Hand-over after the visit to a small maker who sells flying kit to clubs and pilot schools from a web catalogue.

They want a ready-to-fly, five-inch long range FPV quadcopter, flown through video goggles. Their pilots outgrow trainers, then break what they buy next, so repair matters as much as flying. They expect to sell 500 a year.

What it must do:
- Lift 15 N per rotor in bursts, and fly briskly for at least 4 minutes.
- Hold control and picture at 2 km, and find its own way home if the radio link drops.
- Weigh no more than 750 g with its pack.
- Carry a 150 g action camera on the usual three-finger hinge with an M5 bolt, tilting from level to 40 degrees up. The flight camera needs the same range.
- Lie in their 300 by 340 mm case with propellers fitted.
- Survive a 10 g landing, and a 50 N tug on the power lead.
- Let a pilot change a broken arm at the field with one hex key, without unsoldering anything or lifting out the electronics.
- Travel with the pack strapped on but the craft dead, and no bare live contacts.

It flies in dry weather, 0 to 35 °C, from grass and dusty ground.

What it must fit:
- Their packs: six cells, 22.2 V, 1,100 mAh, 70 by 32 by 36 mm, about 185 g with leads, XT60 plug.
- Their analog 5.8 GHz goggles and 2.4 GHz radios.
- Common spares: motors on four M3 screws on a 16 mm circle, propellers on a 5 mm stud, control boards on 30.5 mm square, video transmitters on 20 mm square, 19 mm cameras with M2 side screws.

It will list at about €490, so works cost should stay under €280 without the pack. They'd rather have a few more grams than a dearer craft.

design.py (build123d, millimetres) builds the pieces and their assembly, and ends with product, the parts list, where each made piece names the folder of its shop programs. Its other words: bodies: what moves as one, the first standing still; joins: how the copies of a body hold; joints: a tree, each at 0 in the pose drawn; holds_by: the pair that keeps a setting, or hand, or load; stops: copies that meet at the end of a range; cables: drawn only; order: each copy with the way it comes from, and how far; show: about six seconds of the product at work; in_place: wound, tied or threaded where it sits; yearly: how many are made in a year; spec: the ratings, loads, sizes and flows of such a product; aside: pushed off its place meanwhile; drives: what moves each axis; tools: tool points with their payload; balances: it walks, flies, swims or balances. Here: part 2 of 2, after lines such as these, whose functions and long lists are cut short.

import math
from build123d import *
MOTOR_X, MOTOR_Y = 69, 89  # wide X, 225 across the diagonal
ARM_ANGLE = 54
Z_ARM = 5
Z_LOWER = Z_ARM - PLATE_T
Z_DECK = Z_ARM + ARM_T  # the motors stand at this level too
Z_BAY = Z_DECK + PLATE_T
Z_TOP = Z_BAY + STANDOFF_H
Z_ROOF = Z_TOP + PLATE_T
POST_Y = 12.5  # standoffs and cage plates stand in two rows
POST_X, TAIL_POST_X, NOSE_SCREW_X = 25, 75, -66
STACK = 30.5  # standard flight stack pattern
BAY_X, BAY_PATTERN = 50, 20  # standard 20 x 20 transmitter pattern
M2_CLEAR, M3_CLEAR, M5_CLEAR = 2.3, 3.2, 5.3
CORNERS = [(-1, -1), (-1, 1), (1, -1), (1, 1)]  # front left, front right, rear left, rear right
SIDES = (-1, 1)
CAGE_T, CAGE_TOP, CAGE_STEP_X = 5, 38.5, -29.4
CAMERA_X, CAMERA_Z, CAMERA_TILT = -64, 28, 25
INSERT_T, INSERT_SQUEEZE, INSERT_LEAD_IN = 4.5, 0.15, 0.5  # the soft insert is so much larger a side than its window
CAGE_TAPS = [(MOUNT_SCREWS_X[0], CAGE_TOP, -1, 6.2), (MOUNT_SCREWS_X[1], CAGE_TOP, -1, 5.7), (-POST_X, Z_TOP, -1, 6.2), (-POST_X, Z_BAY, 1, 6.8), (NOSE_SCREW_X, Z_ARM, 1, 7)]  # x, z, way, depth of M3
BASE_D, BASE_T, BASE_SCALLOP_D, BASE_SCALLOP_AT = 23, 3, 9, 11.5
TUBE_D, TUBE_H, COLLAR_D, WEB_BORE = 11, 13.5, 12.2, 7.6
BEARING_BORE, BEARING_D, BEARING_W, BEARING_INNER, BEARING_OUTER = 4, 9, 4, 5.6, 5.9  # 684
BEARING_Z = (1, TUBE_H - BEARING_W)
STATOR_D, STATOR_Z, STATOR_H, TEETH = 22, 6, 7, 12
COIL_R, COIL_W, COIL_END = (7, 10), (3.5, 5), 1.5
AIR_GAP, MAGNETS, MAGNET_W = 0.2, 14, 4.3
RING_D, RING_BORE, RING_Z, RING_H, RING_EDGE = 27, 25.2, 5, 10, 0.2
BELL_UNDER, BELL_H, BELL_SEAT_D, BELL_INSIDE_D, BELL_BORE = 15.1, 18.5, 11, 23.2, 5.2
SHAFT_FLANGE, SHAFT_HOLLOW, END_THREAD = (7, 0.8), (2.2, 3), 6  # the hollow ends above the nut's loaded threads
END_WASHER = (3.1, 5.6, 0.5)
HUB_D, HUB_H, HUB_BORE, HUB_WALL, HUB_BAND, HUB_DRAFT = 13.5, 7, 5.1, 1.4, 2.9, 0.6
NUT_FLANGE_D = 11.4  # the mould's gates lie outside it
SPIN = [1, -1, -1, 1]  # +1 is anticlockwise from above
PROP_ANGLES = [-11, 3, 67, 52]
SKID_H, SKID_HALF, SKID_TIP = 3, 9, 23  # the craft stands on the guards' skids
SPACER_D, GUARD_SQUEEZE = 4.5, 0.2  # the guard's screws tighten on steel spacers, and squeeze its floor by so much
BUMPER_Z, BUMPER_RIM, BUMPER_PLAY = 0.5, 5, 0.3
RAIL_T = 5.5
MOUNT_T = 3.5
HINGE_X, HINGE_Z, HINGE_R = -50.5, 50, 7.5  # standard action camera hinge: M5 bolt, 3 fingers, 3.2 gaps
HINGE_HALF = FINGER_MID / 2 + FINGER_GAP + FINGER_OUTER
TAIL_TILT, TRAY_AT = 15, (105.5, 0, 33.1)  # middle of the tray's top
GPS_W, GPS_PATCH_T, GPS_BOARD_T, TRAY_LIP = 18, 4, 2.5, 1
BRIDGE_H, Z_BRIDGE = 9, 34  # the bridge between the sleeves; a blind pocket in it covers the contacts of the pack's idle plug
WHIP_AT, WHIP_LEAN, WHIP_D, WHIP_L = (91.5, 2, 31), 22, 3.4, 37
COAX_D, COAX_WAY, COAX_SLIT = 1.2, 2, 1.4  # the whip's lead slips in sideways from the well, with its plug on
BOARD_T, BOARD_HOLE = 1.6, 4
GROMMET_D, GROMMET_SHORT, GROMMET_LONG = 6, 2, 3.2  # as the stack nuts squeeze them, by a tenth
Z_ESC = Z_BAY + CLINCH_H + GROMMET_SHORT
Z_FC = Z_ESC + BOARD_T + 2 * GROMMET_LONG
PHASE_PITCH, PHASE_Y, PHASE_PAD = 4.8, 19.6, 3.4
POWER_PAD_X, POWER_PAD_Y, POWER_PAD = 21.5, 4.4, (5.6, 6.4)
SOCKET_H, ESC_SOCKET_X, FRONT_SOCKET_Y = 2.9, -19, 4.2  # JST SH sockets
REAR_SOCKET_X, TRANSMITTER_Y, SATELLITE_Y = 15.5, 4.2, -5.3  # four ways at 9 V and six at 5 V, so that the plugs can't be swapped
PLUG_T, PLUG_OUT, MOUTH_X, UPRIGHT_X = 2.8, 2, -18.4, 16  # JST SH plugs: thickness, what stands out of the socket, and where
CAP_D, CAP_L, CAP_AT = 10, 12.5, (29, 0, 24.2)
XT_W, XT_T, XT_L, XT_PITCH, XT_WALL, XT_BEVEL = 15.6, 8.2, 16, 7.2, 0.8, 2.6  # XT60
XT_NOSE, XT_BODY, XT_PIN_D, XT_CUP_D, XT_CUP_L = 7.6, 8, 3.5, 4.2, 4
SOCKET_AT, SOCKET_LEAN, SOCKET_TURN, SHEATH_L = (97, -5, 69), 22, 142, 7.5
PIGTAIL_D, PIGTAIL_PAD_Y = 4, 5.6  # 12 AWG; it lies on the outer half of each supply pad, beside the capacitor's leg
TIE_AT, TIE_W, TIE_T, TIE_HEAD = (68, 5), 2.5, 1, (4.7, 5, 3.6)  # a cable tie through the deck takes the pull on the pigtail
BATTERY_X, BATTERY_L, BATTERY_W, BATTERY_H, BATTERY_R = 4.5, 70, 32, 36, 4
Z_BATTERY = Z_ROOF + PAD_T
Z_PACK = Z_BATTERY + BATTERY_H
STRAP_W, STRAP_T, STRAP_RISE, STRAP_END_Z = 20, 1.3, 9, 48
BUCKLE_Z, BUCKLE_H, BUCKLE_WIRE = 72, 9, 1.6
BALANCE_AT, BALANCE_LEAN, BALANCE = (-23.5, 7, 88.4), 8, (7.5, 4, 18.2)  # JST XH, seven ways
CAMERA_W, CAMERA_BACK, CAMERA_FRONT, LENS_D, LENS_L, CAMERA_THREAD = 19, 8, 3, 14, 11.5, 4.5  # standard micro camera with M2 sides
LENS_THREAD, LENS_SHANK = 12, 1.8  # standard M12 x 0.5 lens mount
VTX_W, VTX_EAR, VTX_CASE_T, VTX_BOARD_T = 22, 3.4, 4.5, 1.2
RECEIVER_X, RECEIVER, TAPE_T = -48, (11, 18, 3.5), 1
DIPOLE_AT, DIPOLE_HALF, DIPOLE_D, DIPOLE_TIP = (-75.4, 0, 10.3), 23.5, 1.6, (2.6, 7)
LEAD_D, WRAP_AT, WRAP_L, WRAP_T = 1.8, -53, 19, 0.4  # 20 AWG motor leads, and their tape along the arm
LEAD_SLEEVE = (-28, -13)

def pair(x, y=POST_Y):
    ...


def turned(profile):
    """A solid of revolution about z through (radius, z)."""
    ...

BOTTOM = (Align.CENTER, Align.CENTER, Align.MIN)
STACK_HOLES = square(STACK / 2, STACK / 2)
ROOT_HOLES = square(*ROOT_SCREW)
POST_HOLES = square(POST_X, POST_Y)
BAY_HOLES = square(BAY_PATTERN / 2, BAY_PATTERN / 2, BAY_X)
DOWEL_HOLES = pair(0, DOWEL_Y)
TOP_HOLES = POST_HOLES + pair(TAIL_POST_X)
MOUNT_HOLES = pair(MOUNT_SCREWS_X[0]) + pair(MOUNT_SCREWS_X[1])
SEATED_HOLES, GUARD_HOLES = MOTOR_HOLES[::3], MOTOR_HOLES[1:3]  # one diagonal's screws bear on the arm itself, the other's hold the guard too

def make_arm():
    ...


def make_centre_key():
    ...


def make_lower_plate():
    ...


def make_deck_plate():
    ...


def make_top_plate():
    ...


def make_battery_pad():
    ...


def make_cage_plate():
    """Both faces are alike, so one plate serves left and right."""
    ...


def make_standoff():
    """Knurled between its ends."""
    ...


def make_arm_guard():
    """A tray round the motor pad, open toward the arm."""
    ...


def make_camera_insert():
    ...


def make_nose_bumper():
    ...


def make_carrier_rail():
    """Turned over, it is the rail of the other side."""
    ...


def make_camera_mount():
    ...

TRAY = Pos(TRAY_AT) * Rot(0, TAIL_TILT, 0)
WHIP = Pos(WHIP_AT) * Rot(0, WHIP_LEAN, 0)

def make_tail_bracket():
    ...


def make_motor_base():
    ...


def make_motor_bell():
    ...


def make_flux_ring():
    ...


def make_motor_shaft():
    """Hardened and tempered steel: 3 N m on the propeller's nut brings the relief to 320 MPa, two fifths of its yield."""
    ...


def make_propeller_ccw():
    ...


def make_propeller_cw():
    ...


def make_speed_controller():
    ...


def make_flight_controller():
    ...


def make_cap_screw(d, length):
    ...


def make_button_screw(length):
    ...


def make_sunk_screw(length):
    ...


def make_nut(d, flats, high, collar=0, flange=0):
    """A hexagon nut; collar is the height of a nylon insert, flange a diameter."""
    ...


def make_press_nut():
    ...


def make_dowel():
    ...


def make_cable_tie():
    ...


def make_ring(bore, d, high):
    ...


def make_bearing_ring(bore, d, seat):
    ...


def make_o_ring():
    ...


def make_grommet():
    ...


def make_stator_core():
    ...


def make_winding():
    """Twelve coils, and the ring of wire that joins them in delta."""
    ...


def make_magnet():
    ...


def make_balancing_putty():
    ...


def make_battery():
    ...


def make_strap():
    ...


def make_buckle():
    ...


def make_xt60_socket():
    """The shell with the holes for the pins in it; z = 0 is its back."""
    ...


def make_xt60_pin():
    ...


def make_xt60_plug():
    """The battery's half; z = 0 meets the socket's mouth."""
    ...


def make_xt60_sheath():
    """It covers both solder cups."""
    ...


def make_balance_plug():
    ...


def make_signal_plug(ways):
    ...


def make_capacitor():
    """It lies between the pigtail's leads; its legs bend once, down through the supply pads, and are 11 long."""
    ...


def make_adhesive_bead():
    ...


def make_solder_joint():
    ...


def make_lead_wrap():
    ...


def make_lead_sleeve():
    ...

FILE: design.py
# ---- Bought: camera and radios
def make_camera():
    """It looks along -x; the origin is its pivot."""
    with BuildPart() as case:
        with BuildSketch(Plane.YZ.offset(-CAMERA_FRONT)):
            RectangleRounded(CAMERA_W, CAMERA_W, 2)
        extrude(amount=CAMERA_FRONT + CAMERA_BACK)
        with Locations(*[Plane((0, s * CAMERA_W / 2, 0), z_dir=(0, s, 0)) for s in SIDES]):
            Hole(1, CAMERA_THREAD)
        with Locations(Plane((-CAMERA_FRONT, 0, 0), z_dir=(-1, 0, 0))):
            Hole(LENS_THREAD / 2, LENS_SHANK)
    return case.part


def make_lens():
    r, m, tip = LENS_D / 2, LENS_THREAD / 2, LENS_L - CAMERA_FRONT
    with BuildPart() as lens:
        turned([(0, -LENS_SHANK), (m, -LENS_SHANK), (m, 0), (r, 0), (r, 1.5), (m, 1.5), (m, 3.5), (r, 4), (r, tip, 0.5), (5.3, tip), (4.5, tip - 1), (2.5, tip - 0.2, 6), (0, tip - 0.2)])  # with its lock ring
    return lens.part


def vtx_plan():
    with BuildSketch() as plan:
        RectangleRounded(VTX_W + 3, VTX_W, 2)
        with GridLocations(BAY_PATTERN, BAY_PATTERN, 2, 2):
            Circle(VTX_EAR)
            Circle(M2_CLEAR / 2, mode=Mode.SUBTRACT)
    return plan.sketch


def make_vtx_case():
    with BuildPart() as case:
        extrude(vtx_plan(), VTX_CASE_T)
    return case.part


def make_vtx_board():
    with BuildPart() as board:
        extrude(vtx_plan(), VTX_BOARD_T)
        with Locations((0, 0, VTX_BOARD_T)):
            Box(13, 19, 2, align=BOTTOM)  # shield over the amplifier
        with Locations((-10, 0, VTX_BOARD_T)):
            Box(4.2, 7, 2.9, align=BOTTOM)  # socket for its harness
        with Locations((10, 3, VTX_BOARD_T)):
            Cylinder(1.3, 2, align=BOTTOM)  # antenna socket
    return board.part


def make_slab(long, wide, high, corner=1):
    with BuildPart() as slab:
        with BuildSketch():
            RectangleRounded(long, wide, corner)
        extrude(amount=high)
    return slab.part


def make_gps_patch():
    with BuildPart() as patch:
        with BuildSketch():
            RectangleRounded(GPS_W - 0.8, GPS_W - 0.8, 1.5)
        extrude(amount=GPS_PATCH_T)
        with Locations((-1, 0.5, GPS_PATCH_T)):
            Cone(1.5, 0.7, 0.5, align=BOTTOM)  # feed point
    return patch.part


def make_whip():
    with BuildPart() as whip:
        turned([(0, 0), (WHIP_D / 2, 0), (WHIP_D / 2, WHIP_L, 1), (0, WHIP_L)])
    return whip.part


def make_dipole():
    tip_d, tip_l = DIPOLE_TIP
    with BuildPart() as dipole:
        with BuildSketch():
            with Locations((0, DIPOLE_HALF - tip_l / 2), (0, tip_l / 2 - DIPOLE_HALF)):
                SlotOverall(tip_l, tip_d, rotation=90)
            Rectangle(DIPOLE_D, 2 * DIPOLE_HALF - tip_l)
            split(bisect_by=Plane.YZ)
        revolve(axis=Axis.Y)
        with Locations((1.3, 0, 0)):
            Box(4.6, 6, 3)  # moulded joint with the coaxial lead
    return dipole.part


# ---- Places
OVER = Rot(180, 0, 0)
ARM_TIPS = [Pos(sx * MOTOR_X, sy * MOTOR_Y) * Rot(0, 0, sy * (90 - sx * (90 - ARM_ANGLE))) for sx, sy in CORNERS]
ARMS = [tip * (Pos(0, 0, Z_ARM) if sx == sy else Pos(0, 0, Z_DECK) * OVER) for tip, (sx, sy) in zip(ARM_TIPS, CORNERS)]
MOTORS = [tip * Pos(0, 0, Z_DECK) for tip in ARM_TIPS]
ROTORS = [Pos(sx * MOTOR_X, sy * MOTOR_Y, Z_DECK) * Rot(0, 0, angle) for (sx, sy), angle in zip(CORNERS, PROP_ANGLES)]
PIVOT = Pos(CAMERA_X, 0, CAMERA_Z)
CAMERA = PIVOT * Rot(0, CAMERA_TILT, 0)
PLUG = Pos(TAIL_POST_X, 0, Z_BRIDGE)
SOCKET = Pos(SOCKET_AT) * Rot(0, SOCKET_LEAN, 0) * Rot(0, 0, SOCKET_TURN)
PINS = [Pos(0, s * XT_PITCH / 2) for s in SIDES]  # plus, minus
BALANCE_PLUG = Pos(BALANCE_AT) * Rot(-BALANCE_LEAN, 0, 0)
PHASE_PADS = [(sx * (k + 0.5) * PHASE_PITCH, sy * PHASE_Y) for sx, sy in CORNERS for k in range(3)]
Z_VTX = Z_BAY + RAIL_T
Z_HARNESS, Z_PLUG = (Z_ESC - SOCKET_H / 2, Z_FC - SOCKET_H / 2), Z_FC + BOARD_T + SOCKET_H / 2  # each harness socket hangs under its board
FORWARD = Rot(0, -90, 0)


def across(side, y):
    """On the craft's side, at y from the middle, with +z pointing outward."""
    return Pos(0, side * y) * Rot(-90 * side, 0, 0)


if __name__ == "__main__":
    arm, guard, cage, standoff, rail, insert = make_arm(), make_arm_guard(), make_cage_plate(), make_standoff(), make_carrier_rail(), make_camera_insert()
    base, bell, flux_ring, shaft, core, winding, magnet = make_motor_base(), make_motor_bell(), make_flux_ring(), make_motor_shaft(), make_stator_core(), make_winding(), make_magnet()
    inner_ring, outer_ring = make_bearing_ring(BEARING_BORE, BEARING_INNER, BEARING_BORE), make_bearing_ring(BEARING_OUTER, BEARING_D, BEARING_D)
    o_ring, end_washer, end_screw, guard_screw = make_o_ring(), make_ring(*END_WASHER), make_button_screw(5), make_button_screw(10)
    propeller_ccw, propeller_cw, propeller_nut = make_propeller_ccw(), make_propeller_cw(), make_nut(5, 8, 4.2, 1.5, NUT_FLANGE_D)
    root_screw, post_screw, short_screw, stack_screw = (make_button_screw(length) for length in (12, 16, 8, 30))
    sunk_screw, nose_screw, camera_screw, vtx_screw = make_sunk_screw(8), make_sunk_screw(10), make_cap_screw(2, 8), make_cap_screw(2, 18)
    press_nut, stack_nut, vtx_nut, grommet = make_press_nut(), make_nut(3, 5.5, 2.4, 1.6), make_nut(2, 4, 1.6, 0.6), make_grommet()
    dowel, spacer, putty = make_dowel(), make_ring(M3_CLEAR, SPACER_D, Z_ARM - SKID_H), make_balancing_putty()
    pin, contact, shrink = make_xt60_pin(), make_ring(XT_PIN_D, XT_CUP_D, XT_NOSE + XT_BODY + XT_CUP_L - 0.1), make_ring(XT_CUP_D, XT_CUP_D + 0.8, 9)
    harness_plug, radio_plug = make_signal_plug(8), make_signal_plug(4)
    bead, wrap, sleeve = make_solder_joint(), make_lead_wrap(), make_lead_sleeve()
    assembly = Compound(children=[
        Pos(0, 0, Z_LOWER) * make_lower_plate(),  # Lower plate-1
        Pos(0, 0, Z_ARM) * make_centre_key(),  # Centre key-1
        *[Pos(x, y, Z_LOWER) * dowel for x, y in DOWEL_HOLES],  # Dowel
        *[place * arm for place in ARMS],  # Arm
        Pos(0, 0, Z_DECK) * make_deck_plate(),  # Deck plate-1
        *[Pos(x, y, Z_BAY) * press_nut for x, y in ROOT_HOLES + STACK_HOLES],  # Press nut
        *[Pos(x, y, Z_LOWER) * OVER * root_screw for x, y in ROOT_HOLES],  # Root screw
        *[Pos(x, y, Z_LOWER) * OVER * post_screw for x, y in POST_HOLES],  # Post screw
        *[Pos(x, y, Z_LOWER) * OVER * stack_screw for x, y in STACK_HOLES],  # Stack screw
        *[Pos(x, y, Z_DECK) * OVER * short_screw for x, y in pair(TAIL_POST_X)],  # Tail screw
        *[Pos(x, y, Z_BAY) * standoff for x, y in pair(POST_X) + pair(TAIL_POST_X)],  # Standoff
        *[Pos(0, s * POST_Y + CAGE_T / 2) * Rot(90, 0, 0) * cage for s in SIDES],  # Cage plate
        Pos(0, 0, Z_TOP) * make_top_plate(),  # Top plate-1
        *[Pos(x, y, Z_ROOF) * sunk_screw for x, y in TOP_HOLES],  # Top screw
        Pos(0, 0, BUMPER_Z) * make_nose_bumper(),  # Nose bumper-1
        *[Pos(x, y, BUMPER_Z) * OVER * nose_screw for x, y in pair(NOSE_SCREW_X)],  # Nose screw
        Pos(0, 0, CAGE_TOP) * make_camera_mount(),  # Camera mount-1
        *[Pos(x, y, CAGE_TOP + MOUNT_T) * sunk_screw for x, y in MOUNT_HOLES],  # Top screw
        Pos(HINGE_X, 0, HINGE_Z) * across(1, HINGE_HALF) * make_cap_screw(5, 22),  # Hinge bolt-1
        Pos(HINGE_X, 0, HINGE_Z) * across(-1, HINGE_HALF) * make_nut(5, 8, 5, flange=11.8),  # Hinge nut-1
        *[PIVOT * across(s, CAMERA_W / 2) * insert for s in SIDES],  # Camera insert
        CAMERA * make_camera(),  # Camera-1
        CAMERA * Pos(-CAMERA_FRONT, 0) * FORWARD * make_lens(),  # Lens-1
        *[PIVOT * across(s, CAMERA_W / 2 + INSERT_T) * camera_screw for s in SIDES],  # Camera screw
        *[tip * guard for tip in ARM_TIPS],  # Arm guard
        *[tip * Pos(x, y, Z_ARM) * OVER * short_screw for tip in ARM_TIPS for x, y in SEATED_HOLES],  # Motor screw
        *[tip * Pos(x, y, SKID_H) * spacer for tip in ARM_TIPS for x, y in GUARD_HOLES],  # Guard spacer
        *[tip * Pos(x, y, SKID_H) * OVER * guard_screw for tip in ARM_TIPS for x, y in GUARD_HOLES],  # Guard screw
        *[motor * base for motor in MOTORS],  # Motor base
        *[motor * Pos(0, 0, STATOR_Z) * core for motor in MOTORS],  # Stator core
        *[motor * Pos(0, 0, STATOR_Z) * winding for motor in MOTORS],  # Winding
        *[motor * Pos(0, 0, z) * outer_ring for motor in MOTORS for z in BEARING_Z],  # Bearing outer ring
        *[rotor * Pos(0, 0, z) * inner_ring for rotor in ROTORS for z in BEARING_Z],  # Bearing inner ring
        *[rotor * bell for rotor in ROTORS],  # Motor bell
        *[rotor * Pos(0, 0, RING_Z) * flux_ring for rotor in ROTORS],  # Flux ring
        *[rotor * Pos(0, 0, STATOR_Z) * Rot(0, 0, k * 360 / MAGNETS) * magnet for rotor in ROTORS for k in range(MAGNETS)],  # Magnet
        *[rotor * Pos(0, 0, STATOR_Z) * putty for rotor in ROTORS],  # Balancing putty
        *[rotor * shaft for rotor in ROTORS],  # Motor shaft
        *[rotor * Pos(0, 0, (TUBE_H + BELL_UNDER - SHAFT_FLANGE[1]) / 2) * o_ring for rotor in ROTORS],  # O-ring
        *[rotor * Pos(0, 0, BEARING_Z[0]) * OVER * end_washer for rotor in ROTORS],  # End washer
        *[rotor * Pos(0, 0, BEARING_Z[0] - END_WASHER[2]) * OVER * end_screw for rotor in ROTORS],  # End screw
        *[rotor * Pos(0, 0, BELL_H) * propeller_ccw for rotor, spin in zip(ROTORS, SPIN) if spin > 0],  # Propeller CCW
        *[rotor * Pos(0, 0, BELL_H) * propeller_cw for rotor, spin in zip(ROTORS, SPIN) if spin < 0],  # Propeller CW
        *[rotor * Pos(0, 0, BELL_H + HUB_H) * propeller_nut for rotor in ROTORS],  # Propeller nut
        *[motor * sleeve for motor in MOTORS],  # Lead sleeve
        *[tip * Pos(WRAP_AT, 0, Z_ARM) * wrap for tip in ARM_TIPS],  # Lead wrap
        Pos(0, 0, Z_ESC) * make_speed_controller(),  # Speed controller-1
        Pos(0, 0, Z_FC) * make_flight_controller(),  # Flight controller-1
        *[Pos(x, y, Z_ESC) * grommet for x, y in STACK_HOLES],  # Grommet
        *[Pos(x, y, Z_FC + BOARD_T) * OVER * grommet for x, y in STACK_HOLES],  # Grommet
        *[Pos(x, y, Z_FC + BOARD_T + GROMMET_SHORT) * stack_nut for x, y in STACK_HOLES],  # Stack nut
        *[Pos(x, y, Z_ESC + BOARD_T) * bead for x, y in PHASE_PADS],  # Solder joint
        Pos(CAP_AT) * make_capacitor(),  # Capacitor-1
        make_adhesive_bead(),  # Adhesive bead-1
        *[Pos(MOUTH_X, 0, z) * FORWARD * harness_plug for z in Z_HARNESS],  # Harness plug
        Pos(MOUTH_X, FRONT_SOCKET_Y, Z_PLUG) * FORWARD * make_signal_plug(3),  # Camera plug-1
        Pos(MOUTH_X, -FRONT_SOCKET_Y, Z_PLUG) * FORWARD * radio_plug,  # Radio plug-1
        Pos(UPRIGHT_X, TRANSMITTER_Y, Z_PLUG + SOCKET_H / 2) * radio_plug,  # Radio plug-2
        Pos(UPRIGHT_X, SATELLITE_Y, Z_PLUG + SOCKET_H / 2) * make_signal_plug(6),  # Satellite plug-1
        *[place * rail for place in (Pos(0, 0, Z_VTX) * OVER, Pos(0, 0, Z_BAY))],  # Carrier rail
        Pos(BAY_X, 0, Z_VTX) * make_vtx_case(),  # Transmitter case-1
        Pos(BAY_X, 0, Z_VTX + VTX_CASE_T) * make_vtx_board(),  # Transmitter board-1
        *[Pos(x, y, Z_DECK) * OVER * vtx_screw for x, y in BAY_HOLES],  # Transmitter screw
        *[Pos(x, y, Z_VTX + VTX_CASE_T + VTX_BOARD_T) * vtx_nut for x, y in BAY_HOLES],  # Transmitter nut
        Pos(RECEIVER_X, 0, Z_ARM) * make_slab(*RECEIVER[:2], TAPE_T),  # Foam tape-1
        Pos(RECEIVER_X, 0, Z_ARM + TAPE_T) * make_slab(*RECEIVER),  # Receiver-1
        Pos(DIPOLE_AT) * make_dipole(),  # Receiver antenna-1
        make_tail_bracket(),  # Tail bracket-1
        TRAY * Pos(0, 0, -TRAY_LIP - GPS_PATCH_T) * make_gps_patch(),  # Satellite patch-1
        TRAY * Pos(0, 0, -TRAY_LIP - GPS_PATCH_T - GPS_BOARD_T) * make_slab(GPS_W, GPS_W, GPS_BOARD_T),  # Satellite board-1
        WHIP * make_whip(),  # Video antenna-1
        SOCKET * make_xt60_socket(),  # Power socket-1
        *[SOCKET * side * pin for side in PINS],  # Socket pin
        SOCKET * make_xt60_sheath(),  # Socket sheath-1
        Pos(TIE_AT[0], 0) * make_cable_tie(),  # Cable tie-1
        Pos(0, 0, Z_ROOF) * make_battery_pad(),  # Battery pad-1
        Pos(BATTERY_X, 0, Z_BATTERY) * make_battery(),  # Battery-1
        PLUG * make_xt60_plug(),  # Battery plug-1
        *[PLUG * side * Pos(0, 0, 0.1 - XT_NOSE) * contact for side in PINS],  # Plug contact
        *[PLUG * side * Pos(0, 0, XT_BODY) * shrink for side in PINS],  # Shrink sleeve
        BALANCE_PLUG * make_balance_plug(),  # Balance plug-1
        make_strap(),  # Strap-1
        Pos(0, BATTERY_W / 2 + STRAP_T + BUCKLE_WIRE / 2, BUCKLE_Z) * make_buckle(),  # Buckle-1
    ])


def made(folder, material, finish, **more):
    return {"folder": folder, "material": material, "finish": finish, **more}


def bought(name, material, finish, grams, **more):
    return {"bought": name, "material": material, "finish": finish, "grams": grams, **more}


def thread(d, pitch, start, end, male=False):
    return {"male": male, "d": d, "pitch": pitch, "from": list(start), "to": list(end)}


def sunk(length):
    return bought(f"countersunk socket screw DIN 7991 M3x{length}, gold coated", "steel", "gold", 0.06 * length, threads=[thread(3, 0.5, (0, 0, -1.5), (0, 0, -length), True)])


CARBON, BLACK, BLUE = "#1e1f21 plastic", "#18181a plastic", "#6cc6e6 plastic"
STATOR = "wound stator 2207 for a brushless motor, 12 teeth, delta, 1920 KV, 25.2 V 35 A"
FPV_CAMERA = "analog FPV camera, 19 mm, M12 lens, 5 V 0.2 A"
TRANSMITTER = "video transmitter 5.8 GHz 800 mW, 20 x 20, 9 V 0.6 A"
SATELLITE = "satellite receiver module M10 with compass, 18 x 18, 5 V 0.05 A"
XT60_MALE, XT60_FEMALE = "XT60 male connector, 60 A", "XT60 female connector, 60 A"
STRAP = "battery strap 20 x 250, hook and loop, with steel buckle"

PIECES = {
    "Lower plate": made("lower_plate", "phenolic laminate", CARBON),
    "Deck plate": made("deck_plate", "phenolic laminate", CARBON),
    "Top plate": made("top_plate", "phenolic laminate", CARBON),
    "Centre key": made("centre_key", "phenolic laminate", CARBON),
    "Arm": made("arm", "aluminium 7075-T6", "#1e1f21 anodised"),
    "Cage plate": made("cage_plate", "aluminium 7075-T6", "aluminium", threads=[thread(3, 0.5, (x, z, CAGE_T / 2), (x, z + way * depth, CAGE_T / 2)) for x, z, way, depth in CAGE_TAPS]),
    "Standoff": made("standoff", "aluminium 6061-T6", "#2a48b8 anodised"),
    "Arm guard": made("arm_guard", "TPU", BLACK),
    "Camera insert": made("camera_insert", "TPU", BLUE),
    "Nose bumper": made("nose_bumper", "PA12", BLACK),
    "Carrier rail": made("carrier_rail", "PA12", BLUE),
    "Camera mount": made("camera_mount", "PA12", BLUE),
    "Tail bracket": made("tail_bracket", "PA12", BLACK),
    "Battery pad": made("battery_pad", "rubber", "black rubber"),
    "Motor base": made("motor_base", "aluminium 7075-T6", "black anodised"),
    "Motor bell": made("motor_bell", "aluminium 7075-T6", "black anodised"),
    "Flux ring": made("flux_ring", "structural steel S355", "nickel"),
    "Motor shaft": made("motor_shaft", "alloy steel 42CrMo4", "nickel"),
    "Propeller CCW": made("propeller_ccw", "PC", "#6fd0f0 plastic"),
    "Propeller CW": made("propeller_cw", "PC", "#6fd0f0 plastic"),
    "Speed controller": made("speed_controller", "FR4", "black"),
    "Flight controller": made("flight_controller", "FR4", "black"),
    "Stator core": bought(STATOR, "electrical steel", "#2c3a30 paint", 7.5),
    "Winding": bought(STATOR, "copper", "copper", 6),
    "Magnet": bought("arc magnet N52H, 7 x 4.3 x 1.4", "neodymium", "nickel", 0.32),
    "Balancing putty": bought("two-part epoxy balancing putty", "epoxy", "#2a5cc8 plastic", 0.01),
    "Bearing outer ring": {"bought": "BEARING 684"},
    "Bearing inner ring": {"bought": "BEARING 684"},
    "O-ring": {"bought": "ORING 4x1"},
    "End washer": bought("shim washer 3.1 x 5.6 x 0.5, brass", "brass", "brass", 0.07),
    "End screw": {"bought": "ISO7380 M3x5"},
    "Motor screw": {"bought": "ISO7380 M3x8", "finish": "blackened steel"},
    "Guard screw": {"bought": "ISO7380 M3x10", "finish": "blackened steel"},
    "Guard spacer": bought("spacer sleeve 3.2 x 4.5 x 2, steel, zinc plated", "steel", "zinc steel", 0.12),
    "Dowel": {"bought": "ISO2338 2x10"},
    "Propeller nut": bought("flanged nylon-insert lock nut M5, low", "steel", "zinc steel", 1.8, threads=[thread(5, 0.8, (0, 0, 0), (0, 0, 5.7))]),
    "Press nut": {"bought": "CLINCH M3"},
    "Root screw": {"bought": "ISO7380 M3x12"},
    "Post screw": {"bought": "ISO7380 M3x16"},
    "Tail screw": {"bought": "ISO7380 M3x8"},
    "Stack screw": {"bought": "ISO7380 M3x30", "finish": "blackened steel"},
    "Stack nut": {"bought": "ISO10511 M3", "finish": "blackened steel"},
    "Top screw": sunk(8),
    "Nose screw": sunk(10),
    "Hinge bolt": {"bought": "ISO4762 M5x22", "finish": "stainless steel"},
    "Hinge nut": bought("serrated flange nut M5, class 8, zinc plated, DIN 6923", "steel", "zinc steel", 2.1, threads=[thread(5, 0.8, (0, 0, 0), (0, 0, 5))]),
    "Camera screw": bought("socket cap screw M2x8 with nylon locking patch", "steel", "blackened steel", 0.33, threads=[thread(2, 0.4, (0, 0, 0), (0, 0, -8), True)]),
    "Transmitter screw": {"bought": "ISO4762 M2x18", "finish": "blackened steel"},
    "Transmitter nut": {"bought": "ISO10511 M2", "finish": "blackened steel"},
    "Grommet": bought("soft-mount grommet M3 for a 4 mm hole", "silicone", "#c9b92c rubber", 0.15),
    "Camera": bought(FPV_CAMERA, "ABS", "#c81e28 plastic", 3.5, threads=[thread(2, 0.4, (0, s * CAMERA_W / 2, 0), (0, s * (CAMERA_W / 2 - CAMERA_THREAD), 0)) for s in SIDES]
                     + [thread(LENS_THREAD, 0.5, (-CAMERA_FRONT, 0, 0), (LENS_SHANK - CAMERA_FRONT, 0, 0))]),
    "Lens": bought(FPV_CAMERA, "glass and plastic", "black plastic", 2.5, threads=[thread(LENS_THREAD, 0.5, (0, 0, 0), (0, 0, -LENS_SHANK), True)]),
    "Transmitter case": bought(TRANSMITTER, "aluminium", "aluminium", 4),
    "Transmitter board": bought(TRANSMITTER, "FR4", "#3a3226 plastic", 3),
    "Receiver": bought("control receiver 2.4 GHz in shrink sleeve, 5 V 0.1 A", "FR4", "#2a2a2c plastic", 1),
    "Foam tape": bought("double-sided foam tape, 1 mm", "foam", "dark grey foam", 0.05),
    "Receiver antenna": bought("T dipole antenna 2.4 GHz with coaxial lead", "TPE", BLACK, 1),
    "Video antenna": bought("whip antenna 5.8 GHz with coaxial lead", "TPE", BLACK, 1.5),
    "Satellite patch": bought(SATELLITE, "ceramic", "#d9d2c8 paint", 4.5),
    "Satellite board": bought(SATELLITE, "FR4", "#20304a plastic", 1.5),
    "Capacitor": bought("electrolytic capacitor 470 uF 35 V, low ESR, 10 x 12.5", "aluminium", "#24221a plastic", 2),
    "Adhesive bead": bought("neutral-cure silicone adhesive", "silicone", "black rubber", 0.1),
    "Solder joint": bought("solder Sn96.5 Ag3 Cu0.5", "tin", "tin", 0.1),
    "Lead wrap": bought("cloth harness tape, 19 mm", "fabric", "#28282a fabric", 0.2),
    "Lead sleeve": bought("heat-shrink sleeve 5 mm", "rubber", "#2c2c30 rubber", 0.1),
    "Shrink sleeve": bought("heat-shrink sleeve 6 mm", "rubber", "black rubber", 0.05),
    "Cable tie": bought("cable tie 2.5 x 100, nylon, 80 N", "PA6", "black plastic", 0.3, flexible=True),
    "Power socket": bought(XT60_MALE, "PA6", "#f0b028 plastic", 1.3),
    "Socket pin": bought(XT60_MALE, "brass", "gold", 1.1),
    "Socket sheath": bought(XT60_MALE, "PA6", "#4a4a50 plastic", 0.5),
    "Battery plug": bought(XT60_FEMALE, "PA6", "#f0b028 plastic", 1.3),
    "Plug contact": bought(XT60_FEMALE, "brass", "gold", 0.9),
    "Harness plug": bought("plug housing JST SH, 8 ways, with crimped contacts", "PA6", "white plastic", 0.08),
    "Camera plug": bought("plug housing JST SH, 3 ways, with crimped contacts", "PA6", "white plastic", 0.04),
    "Radio plug": bought("plug housing JST SH, 4 ways, with crimped contacts", "PA6", "white plastic", 0.05),
    "Satellite plug": bought("plug housing JST SH, 6 ways, with crimped contacts", "PA6", "white plastic", 0.06),
    "Balance plug": bought("balance plug JST XH, 7 ways", "PA6", "white plastic", 0.6),
    "Battery": bought("lithium polymer battery pack 6S, 22.2 V 1100 mAh 130 C", "pouch cells in shrink film", "#e8603c plastic", 175),
    "Strap": bought(STRAP, "fabric", "#e8642c fabric", 5),
    "Buckle": bought(STRAP, "steel", "nickel", 0.8),
}


def copies(piece, *numbers):
    return [f"{piece}-{n}" for n in numbers]


def run(first, last):
    return range(first, last + 1)


def cable(d, finish, points, first="frame"):
    """A smooth cable through points; its first point lies on the body named."""
    p = [Vector(q) for q in points]
    ways = [(p[min(k + 1, len(p) - 1)] - p[k]).normalized() + (p[k] - p[k - 1]).normalized() if 0 < k < len(p) - 1 else p[1] - p[0] if k == 0 else p[k] - p[k - 1] for k in range(len(p))]
    return {"d": d, "finish": finish + " rubber", "through": [["frame" if k else first, [round(v, 2) for v in q], [round(v, 3) for v in w.normalized()]] for k, (q, w) in enumerate(zip(p, ways))]}


def loom(finishes, points, first="frame"):
    """28 AWG wires side by side, at the 1 mm pitch of their plug."""
    return [cable(0.8, finish, [Vector(p) + Vector(0, k - (len(finishes) - 1) / 2, 0) for p in points], first) for k, finish in enumerate(finishes)]


def at(place, *point):
    return (place * Pos(*point)).position


def motor_lead(corner, k):
    """Silicone lead k of three: from the coils along the arm, round the inside of the stack post and out onto its pad."""
    side, low, pad = (1 - k) * LEAD_D, LEAD_D / 2, (2.5 - k) * PHASE_PITCH
    r, z = ((4, 20.2), (4.9, 21.8), (5.8, 20.2))[k]
    arm = [at(MOTORS[3], u, side * spread, h) for u, spread, h in ((-7.8, 0.7, STATOR_Z - COIL_END), (-10, 1, 2.3), (LEAD_SLEEVE[1], 1, low + WRAP_T), (LEAD_SLEEVE[0], 1, low + WRAP_T), (WRAP_AT + WRAP_L / 2, 1, low), (WRAP_AT - WRAP_L / 2, 1, low))]
    bend = [(22.3 + 1.7 * k, 30.5 - 0.9 * k, 12.8), (18.6 + 1.5 * k, 23, 17.5 + 0.9 * (k == 1))]
    post = [(STACK / 2 + r * math.cos(a), STACK / 2 + r * math.sin(a), z) for a in map(math.radians, (0, -45, -90))]
    tail = [[(11.6, 13.2, z)], [(9.6, 11.8, z), (7.4, 15.5, 20.8)], [(8, 9.7, z), (3.4, 13.6, z)]][k] + [(pad - 0.8 * (k == 0), 16.8 + (k > 0), 19.8), (pad, PHASE_Y, Z_ESC + BOARD_T + 1)]
    return cable(LEAD_D, "black", [(corner[0] * x, corner[1] * y, h) for x, y, h in (*arm, *bend, *post, *tail)])


def pack_lead(finish, s):
    y = s * XT_PITCH / 2
    return cable(3.6, finish, [(-22, -2 + 1.9 * s, Z_PACK + 2), (-15, 0.2 + 1.9 * s, Z_PACK + 2), (0, 6.5 + 1.9 * s, Z_PACK + 2), (22, 6 + 1.9 * s, Z_PACK + 3), (45, 3.5 + 2.1 * s, Z_PACK + 7.5), (64, 1 + 0.8 * y, 79),
                               (73.5, y, 62), (TAIL_POST_X, y, 52), at(PLUG, 0, y, XT_BODY + XT_CUP_L)])


def pigtail(finish, s):
    """One unbroken lead from its supply pad, under the transmitter and the cable tie and up through the well, into its cup of the XT60."""
    r, y = PIGTAIL_D / 2, -s * XT_PITCH / 2
    pad = [(x, s * PIGTAIL_PAD_Y, Z_ESC + BOARD_T + r) for x in (POWER_PAD_X - 0.5, POWER_PAD_X + 3)]
    deck = [(32, s * 5, 17.2), (38.5, s * 3.8, 15.1), (48, s * 2.4, Z_BAY + r), (TIE_AT[0] - 6, s * r, Z_BAY + r), (TIE_AT[0], s * r, Z_BAY + r)]
    rise = [Vector(p) + Vector(0, s * (r + 0.1)).rotate(Axis.Z, -twist) for *p, twist in ((73, 0, 15.1, 0), (78, -0.2, 17.5, 0), (82, -0.7, 22, 0), (84, -1.6, 28, 5), (85, -3, 36, 15), (87.6, -4.6, 46, 30))]
    return cable(PIGTAIL_D, finish, [*pad, *deck, *rise, at(SOCKET, 0, y, -SHEATH_L - 5), at(SOCKET, 0, y, -XT_CUP_L)])


def into_upright(y):
    """The last bend of a lead, down into one of the flight controller's rear sockets."""
    return [(UPRIGHT_X + x, y, Z_PLUG + SOCKET_H / 2 + z) for x, z in ((7, 7), (2.2, 5.4), (0.1, 2), (0, 0))]


def balance_lead(k):
    """The balance wires run back under the strap, loop and return to their plug."""
    y, z, r = -9 + 2.2 * k, Z_PACK + 1.3 + 1.1 * k, 11.5 - 2.1 * k
    loop = [(21 + r * math.cos(a), 0.7 * r * math.sin(a) + 0.6, Z_PACK + 8 + (1.8 - 0.5 * k) * min(a, 0.4) + 0.5 * k) for a in map(math.radians, range(-90, 91, 45))]
    return cable(2.1, "#d8402c" if k else "black", [(-24.5, y, Z_PACK + 6.5), (-18, y, z + 2.6), (-8, y, z + 0.6), (10, y, z), *loop,
                                  (10, 8.2 - 2.2 * k, Z_PACK + 6 + 0.5 * k), (-10, 8.2 - 2.2 * k, Z_PACK + 6 + 0.5 * k), at(BALANCE_PLUG, BALANCE[0], 0, 2.5 - 2.5 * k), at(BALANCE_PLUG, BALANCE[0] / 2, 0, 2.5 - 2.5 * k)])

# Supply rails, and what reaches each load:
#   pack, 22.2 V (25.2 V full), 60 A and 140 A in bursts: 14 AWG to its XT60 plug, then the craft's one XT60 and 12 AWG pigtail to the speed controller
#   that pair is the main switch, drawn open: the pigtail's pins are dead until the plug covers them; for flight it is pushed home and the slack drawn under the strap
#   four motors, 24 A lasting and 35 A peak each: a bridge of 1.8 milliohm switches, three 20 AWG leads each; speed is read from the idle phase, so there is no encoder and no brake
#   10 V, 0.3 A and 3.3 V, 0.1 A on the speed controller: its gate drivers and processors
#   as on all such craft, the pack has no fuse and no protection board: the flight controller watches its voltage and current, and a balancing charger its cells
#   pack voltage, 0.5 A, through a 1.5 A fuse and the eight-way harness to the flight controller, with four throttle lines and the current signal
#   5 V, 1 A from the flight controller: camera (three wires), receiver (four), satellite module (six); 3.3 V, 0.3 A: processor, gyro, barometer, log memory
#   9 V, 1 A from the flight controller: video transmitter (four wires); a coaxial lead joins each radio to its antenna
#   stop: the radio's disarm switch, or the loss of its signal, makes the flight controller cut all four bridges; pulling the plug isolates
CABLES = [
    *[motor_lead(corner, k) for corner in CORNERS for k in range(3)],
    *[lead(finish, s * plus) for lead, plus in ((pack_lead, -1), (pigtail, 1)) for finish, s in (("#d8322a", 1), ("black", -1))],
    *[balance_lead(k) for k in range(4)],
    *loom(["red", "black", "white", "yellow", "green", "blue", "orange", "grey"],
          [(MOUTH_X, 0, Z_HARNESS[0]), (-23, 0, Z_HARNESS[0]), (-25.8, 0, 15.7), (-27, 0, 18.5), (-25.8, 0, 21.4), (-23, 0, Z_HARNESS[1]), (MOUTH_X, 0, Z_HARNESS[1])]),
    *loom(["red", "black", "yellow"], [at(CAMERA, CAMERA_BACK, 0, -3), (-53, 0, 18), (-46, 1, 15.5), (-38, 3, 19), (-31, FRONT_SOCKET_Y, 26), (-23, FRONT_SOCKET_Y, Z_PLUG), (MOUTH_X, FRONT_SOCKET_Y, Z_PLUG)], "camera"),
    *loom(["red", "black", "white", "green"], [(RECEIVER_X + RECEIVER[0] / 2, -5, 7.8), (-39.5, -5, 9.5), (-37.5, -5, 15), (-34, -5, 22), (-29, -FRONT_SOCKET_Y, 26.3), (-23, -FRONT_SOCKET_Y, Z_PLUG), (MOUTH_X, -FRONT_SOCKET_Y, Z_PLUG)]),
    *loom(["red", "black", "yellow", "white"], [(BAY_X - 10, 0, 26.5), (BAY_X - 10.3, 0.5, 30), (35, 2, 34), *into_upright(TRANSMITTER_Y)]),
    cable(2, "black", [at(TRAY, 0, -6, -TRAY_LIP - GPS_PATCH_T - GPS_BOARD_T), (97, -6.5, 24), (90, -6.8, 22.8), (80, -6.8, 22.3), (72, -6.6, 22.6), (66.5, -6.3, 26), (58, -6, 31), (42, -5.5, 32), (32, SATELLITE_Y, 34.2),
                       *into_upright(SATELLITE_Y)]),
    cable(COAX_D, "black", [WHIP_AT, at(WHIP, 0, 0, -6), (87, 4.6, 21.6), (82, 6.4, 21), (73, 6.2, 22), (68, 5.2, 24.4), (64.6, 4, 25.8), (BAY_X + 10, 3, 26)]),
    cable(COAX_D, "black", [(RECEIVER_X - RECEIVER[0] / 2, 0, 8), (-60, 0, 8.6), (-67, 0, 10), (DIPOLE_AT[0] + 3.6, 0, DIPOLE_AT[2])]),
]

ROTOR_NAMES = ["front left", "front right", "rear left", "rear right"]
PROPELLERS = ["Propeller CCW-1", "Propeller CW-1", "Propeller CW-2", "Propeller CCW-2"]
POWER_SOCKET = ["Power socket-1", "Socket sheath-1", "Socket pin-1", "Socket pin-2"]
UP, DOWN = (0, 0, 1), (0, 0, -1)


def magnets(m):
    return copies("Magnet", *run(MAGNETS * (m - 1) + 1, MAGNETS * m))


def put(names, way, travel):
    return {"put": names, "from": list(way), "travel": travel}


def motor_steps(m):
    """Each rotor is spun on a balancing machine, and brought within 0.03 g mm (G6.3) with putty."""
    one = lambda *pieces: [f"{p}-{m}" for p in pieces]
    bearing = lambda n: [f"Bearing outer ring-{n}", f"Bearing inner ring-{n}"]
    return [
        {"group": f"rotor {m}", "steps": [{"put": one("Motor bell")}, put(one("Flux ring"), DOWN, 10), *[put([magnet], DOWN, 12) for magnet in magnets(m)], put(one("Motor shaft"), DOWN, 30),
                                          put(one("Balancing putty"), DOWN, 4), put(one("O-ring"), DOWN, 16)]},
        {"group": f"motor {m}", "steps": [{"put": one("Motor base")}, put(bearing(2 * m - 1), DOWN, 8), put(bearing(2 * m), UP, 8), put(one("Stator core", "Winding"), UP, 12), put([f"@rotor {m}"], UP, 18),
                                          put(one("End washer"), DOWN, 5), put(one("End screw"), DOWN, 10)]},
        put([f"@motor {m}"], UP, 10), put(copies("Motor screw", 2 * m - 1, 2 * m), DOWN, 12),
        {"group": f"guard {m}", "steps": [{"put": one("Arm guard")}, put(copies("Guard spacer", 2 * m - 1, 2 * m), UP, 8)]}, put([f"@guard {m}"], DOWN, 10), put(copies("Guard screw", 2 * m - 1, 2 * m), DOWN, 14),
        {"put": one("Lead sleeve"), "in_place": "threaded"}, {"put": one("Lead wrap"), "in_place": "wound"}]


def outward(lean):
    return (math.sin(math.radians(lean)), 0, math.cos(math.radians(lean)))


product = {
    "name": "Long range FPV quadcopter",
    "yearly": 500,
    "balances": True,
    "pieces": PIECES,
    "bodies": {
        "frame": ["Lower plate-1"],
        **{f"{name} rotor": [f"{p}-{m}" for p in ("Motor bell", "Flux ring", "Motor shaft", "Balancing putty", "O-ring", "End washer", "End screw", "Propeller nut")]
           + copies("Bearing inner ring", 2 * m - 1, 2 * m) + magnets(m) + [PROPELLERS[m - 1]] for m, name in enumerate(ROTOR_NAMES, 1)},
        "camera": ["Camera-1", "Lens-1", *copies("Camera screw", 1, 2)],
        "hinge bolt": ["Hinge bolt-1", "Hinge nut-1"],
    },
    "joins": [
        *[[nut, "Deck plate-1", "press"] for nut in copies("Press nut", *run(1, 8))],
        *[[dowel, "Centre key-1", "press"] for dowel in copies("Dowel", 1, 2)],
        *[[f"Camera insert-{n}", f"Cage plate-{n}", "press"] for n in (1, 2)],
        *[["Tail bracket-1", post, "press"] for post in copies("Standoff", 3, 4)],
        *[[f"Bearing outer ring-{n}", f"Motor base-{(n + 1) // 2}", "press"] for n in run(1, 8)],  # a light press with retaining compound, against a shoulder
        *[[f"{a}-{m}", f"{b}-{m}", how] for m in run(1, 4) for a, b, how in (("Stator core", "Motor base", "glue"), ("Flux ring", "Motor bell", "press"), ("Motor shaft", "Motor bell", "press"), ("Lead wrap", "Arm", "glue"),
                                                                          ("Balancing putty", "Flux ring", "glue"))],
        # Thread lock. The frame's screws have it too, wherever they end in metal without a nylon insert
        *[[f"End screw-{m}", f"Motor shaft-{m}", "glue"] for m in run(1, 4)],
        *[[f"{screw}-{n}", f"Motor base-{(n + 1) // 2}", "glue"] for screw in ("Motor screw", "Guard screw") for n in run(1, 8)],
        *[[magnet, f"Flux ring-{m}", "glue"] for m in run(1, 4) for magnet in magnets(m)],
        *[[joint, "Speed controller-1", "solder"] for joint in copies("Solder joint", *run(1, 12)) + ["Capacitor-1"]],
        ["Foam tape-1", "Lower plate-1", "glue"], ["Receiver-1", "Foam tape-1", "glue"], ["Battery pad-1", "Top plate-1", "glue"],
        ["Adhesive bead-1", "Capacitor-1", "glue"], ["Adhesive bead-1", "Speed controller-1", "glue"],
        ["Receiver antenna-1", "Nose bumper-1", "snap"], ["Satellite board-1", "Tail bracket-1", "snap"], ["Video antenna-1", "Tail bracket-1", "press"],
        ["Cable tie-1", "Deck plate-1", "tie"],
        *[[f"Shrink sleeve-{n}", f"Plug contact-{n}", "crimp"] for n in (1, 2)],  # shrunk on by heat
        ["Strap-1", "Battery-1", "tie"], ["Strap-1", "Top plate-1", "tie"],  # drawn tight through its buckle, and closed by hook and loop
    ],
    "joints": [
        *[{"name": name, "type": "hinge", "on": "frame", "moves": f"{name} rotor", "at": [sx * MOTOR_X, sy * MOTOR_Y, Z_DECK + STATOR_Z], "axis": [0, 0, spin]} for name, (sx, sy), spin in zip(ROTOR_NAMES, CORNERS, SPIN)],
        {"name": "camera tilt", "type": "hinge", "on": "frame", "moves": "camera", "at": [CAMERA_X, 0, CAMERA_Z], "axis": [0, 1, 0], "range": [-7.5 - CAMERA_TILT, 46.5 - CAMERA_TILT], "holds_by": ["Camera insert-1", "Camera-1"]},
        # With an action camera, pack and strap sit 40 further back, at the top plate's waist: that balances its 150 g and frees 0 to 45 degrees of tilt.
        {"name": "action camera hinge", "type": "hinge", "on": "frame", "moves": "hinge bolt", "at": [HINGE_X, 0, HINGE_Z], "axis": [0, 1, 0], "holds_by": ["Hinge nut-1", "Camera mount-1"]},
    ],
    "stops": [{"joint": "camera tilt", "at": -7.5 - CAMERA_TILT, "between": ["Camera-1", "Camera mount-1"]}, {"joint": "camera tilt", "at": 46.5 - CAMERA_TILT, "between": ["Lens-1", "Camera mount-1"]}],
    # 1920 KV gives 5 mN m an ampere: 24 A lasting, 35 A peak, at which the propeller turns 28,000 rpm and lifts 15 N
    "drives": [{"joint": name, "by": [f"Stator core-{m}", f"Flux ring-{m}"], "rated": 0.12, "peak": 0.18, "speed": 168000} for m, name in enumerate(ROTOR_NAMES, 1)],
    "tools": [{"on": "Camera mount-1", "at": [HINGE_X, 0, HINGE_Z], "payload_kg": 0.15}],
    "cables": CABLES,
    "order": [
        # The plates close over the doweled key, and the stack screws hold them with a turn to spare; each arm then slides in to the key, and its screws clamp the whole.
        {"put": ["Lower plate-1"]}, {"group": "key", "steps": [{"put": ["Centre key-1"]}, put(copies("Dowel", 1, 2), UP, 12)]}, put(["@key"], UP, 10),
        {"group": "deck", "steps": [{"put": ["Deck plate-1"]}, put(copies("Press nut", *run(1, 8)), UP, 5)]}, put(["@deck"], UP, 10), put(copies("Stack screw", 1, 2, 3, 4), DOWN, 34),
        *[put([f"Arm-{m}"], at(tip, 1, 0, 0) - tip.position, 40) for m, tip in enumerate(ARM_TIPS, 1)], put(copies("Root screw", 1, 2, 3, 4), DOWN, 16),
        put(copies("Post screw", 3, 4), DOWN, 20), put(copies("Tail screw", 1, 2), DOWN, 12), put(copies("Standoff", 1, 2, 3, 4), UP, 10), put(copies("Carrier rail", 1, 2), UP, 30),
        *[step for m in run(1, 4) for step in motor_steps(m)],
        # Both ends of the pigtail are soldered on the bench, before the capacitor; later the transmitter covers it, and the tail bracket is threaded over its XT60.
        {"group": "speed board", "steps": [{"put": ["Speed controller-1"]}, put(POWER_SOCKET, UP, 20), put(["Capacitor-1"], UP, 10), {"put": ["Adhesive bead-1"], "in_place": "poured"},
                                           put(copies("Grommet", 1, 2, 3, 4), UP, 8)]}, put(["@speed board"], UP, 25), {"put": ["Cable tie-1"], "in_place": "tied"},
        put(copies("Solder joint", *run(1, 12)), UP, 5),  # melted on with the motors' leads
        {"group": "flight board", "steps": [{"put": ["Flight controller-1"]}, put(copies("Grommet", 5, 6, 7, 8), DOWN, 8)]}, put(["@flight board"], UP, 20), put(copies("Stack nut", 1, 2, 3, 4), UP, 10),
        put(["Transmitter case-1", "Transmitter board-1"], UP, 25), put(copies("Transmitter screw", 1, 2, 3, 4), DOWN, 24), put(copies("Transmitter nut", 1, 2, 3, 4), UP, 10),
        put(["Foam tape-1"], UP, 10), put(["Receiver-1"], UP, 10),
        {"group": "tail", "steps": [{"put": ["Tail bracket-1"]}, put(["Satellite board-1", "Satellite patch-1"], [-v for v in outward(TAIL_TILT)], 14), put(["Video antenna-1"], outward(WHIP_LEAN), 24)]},
        {**put(["@tail"], UP, 28), "aside": {name: [-20, 0, 20] for name in POWER_SOCKET}},
        {"group": "cage", "steps": [{"put": ["Camera-1", "Lens-1"]}, *[put([f"{p}-{n}"], (0, s, 0), 12) for p in ("Camera insert", "Camera screw", "Cage plate") for n, s in enumerate(SIDES, 1)]]}, put(["@cage"], UP, 35),
        put(copies("Post screw", 1, 2), DOWN, 20), put(["Nose bumper-1"], DOWN, 16), put(copies("Nose screw", 1, 2), DOWN, 14), put(["Receiver antenna-1"], UP, 4),
        put(copies("Harness plug", 1, 2), (-1, 0, 0), 4), put(["Camera plug-1", "Radio plug-1"], (-1, 0, 0), 4), put(["Radio plug-2", "Satellite plug-1"], UP, 4),
        put(["Top plate-1"], UP, 10), put(copies("Top screw", *run(1, 6)), UP, 12), put(["Battery pad-1"], UP, 10),
        put(["Camera mount-1"], UP, 10), put(copies("Top screw", *run(7, 10)), UP, 12), put(["Hinge bolt-1"], (0, 1, 0), 26), put(["Hinge nut-1"], (0, -1, 0), 10),
        put(PROPELLERS, UP, 18), put(copies("Propeller nut", 1, 2, 3, 4), UP, 10),
        put(["Battery-1"], UP, 20), put(["Balance plug-1"], UP, 15), {"put": ["Strap-1", "Buckle-1"], "in_place": "wound"},
        {"group": "plug", "steps": [{"put": ["Battery plug-1", *copies("Plug contact", 1, 2)]}, put(copies("Shrink sleeve", 1, 2), UP, 12)]}, put(["@plug"], UP, 12),
    ],
    "show": [
        {"move": {"camera tilt": -CAMERA_TILT}, "seconds": 0.7}, {"move": {"camera tilt": 20}, "seconds": 0.9}, {"move": {"camera tilt": 0}, "seconds": 0.4},
        {"move": {name: 360 for name in ROTOR_NAMES}, "seconds": 1.2}, {"move": {name: 3240 for name in ROTOR_NAMES}, "seconds": 3, "steady": True},
    ],
    "spec": {
        "grams": 600,
        "volts": 22.2,
        "loads": [{"on": f"Motor base-{m}", "newtons": 15, "way": [0, 0, 1], "at": [sx * MOTOR_X, sy * MOTOR_Y, Z_DECK + BASE_T]} for m, (sx, sy) in enumerate(CORNERS, 1)]  # full thrust
        + [{"on": "Top plate-1", "newtons": 20, "way": [0, 0, -1], "at": [BATTERY_X, 0, Z_ROOF]},  # the pack at 10 g
           {"on": "Camera mount-1", "newtons": 15, "way": [0, 0, -1], "at": [HINGE_X, 0, HINGE_Z]},  # an action camera at 10 g
           {"on": "Cable tie-1", "newtons": 50, "way": [0, 0, 1], "at": [TIE_AT[0], 0, Z_BAY + PIGTAIL_D]}],  # pulling the plug
    },
}
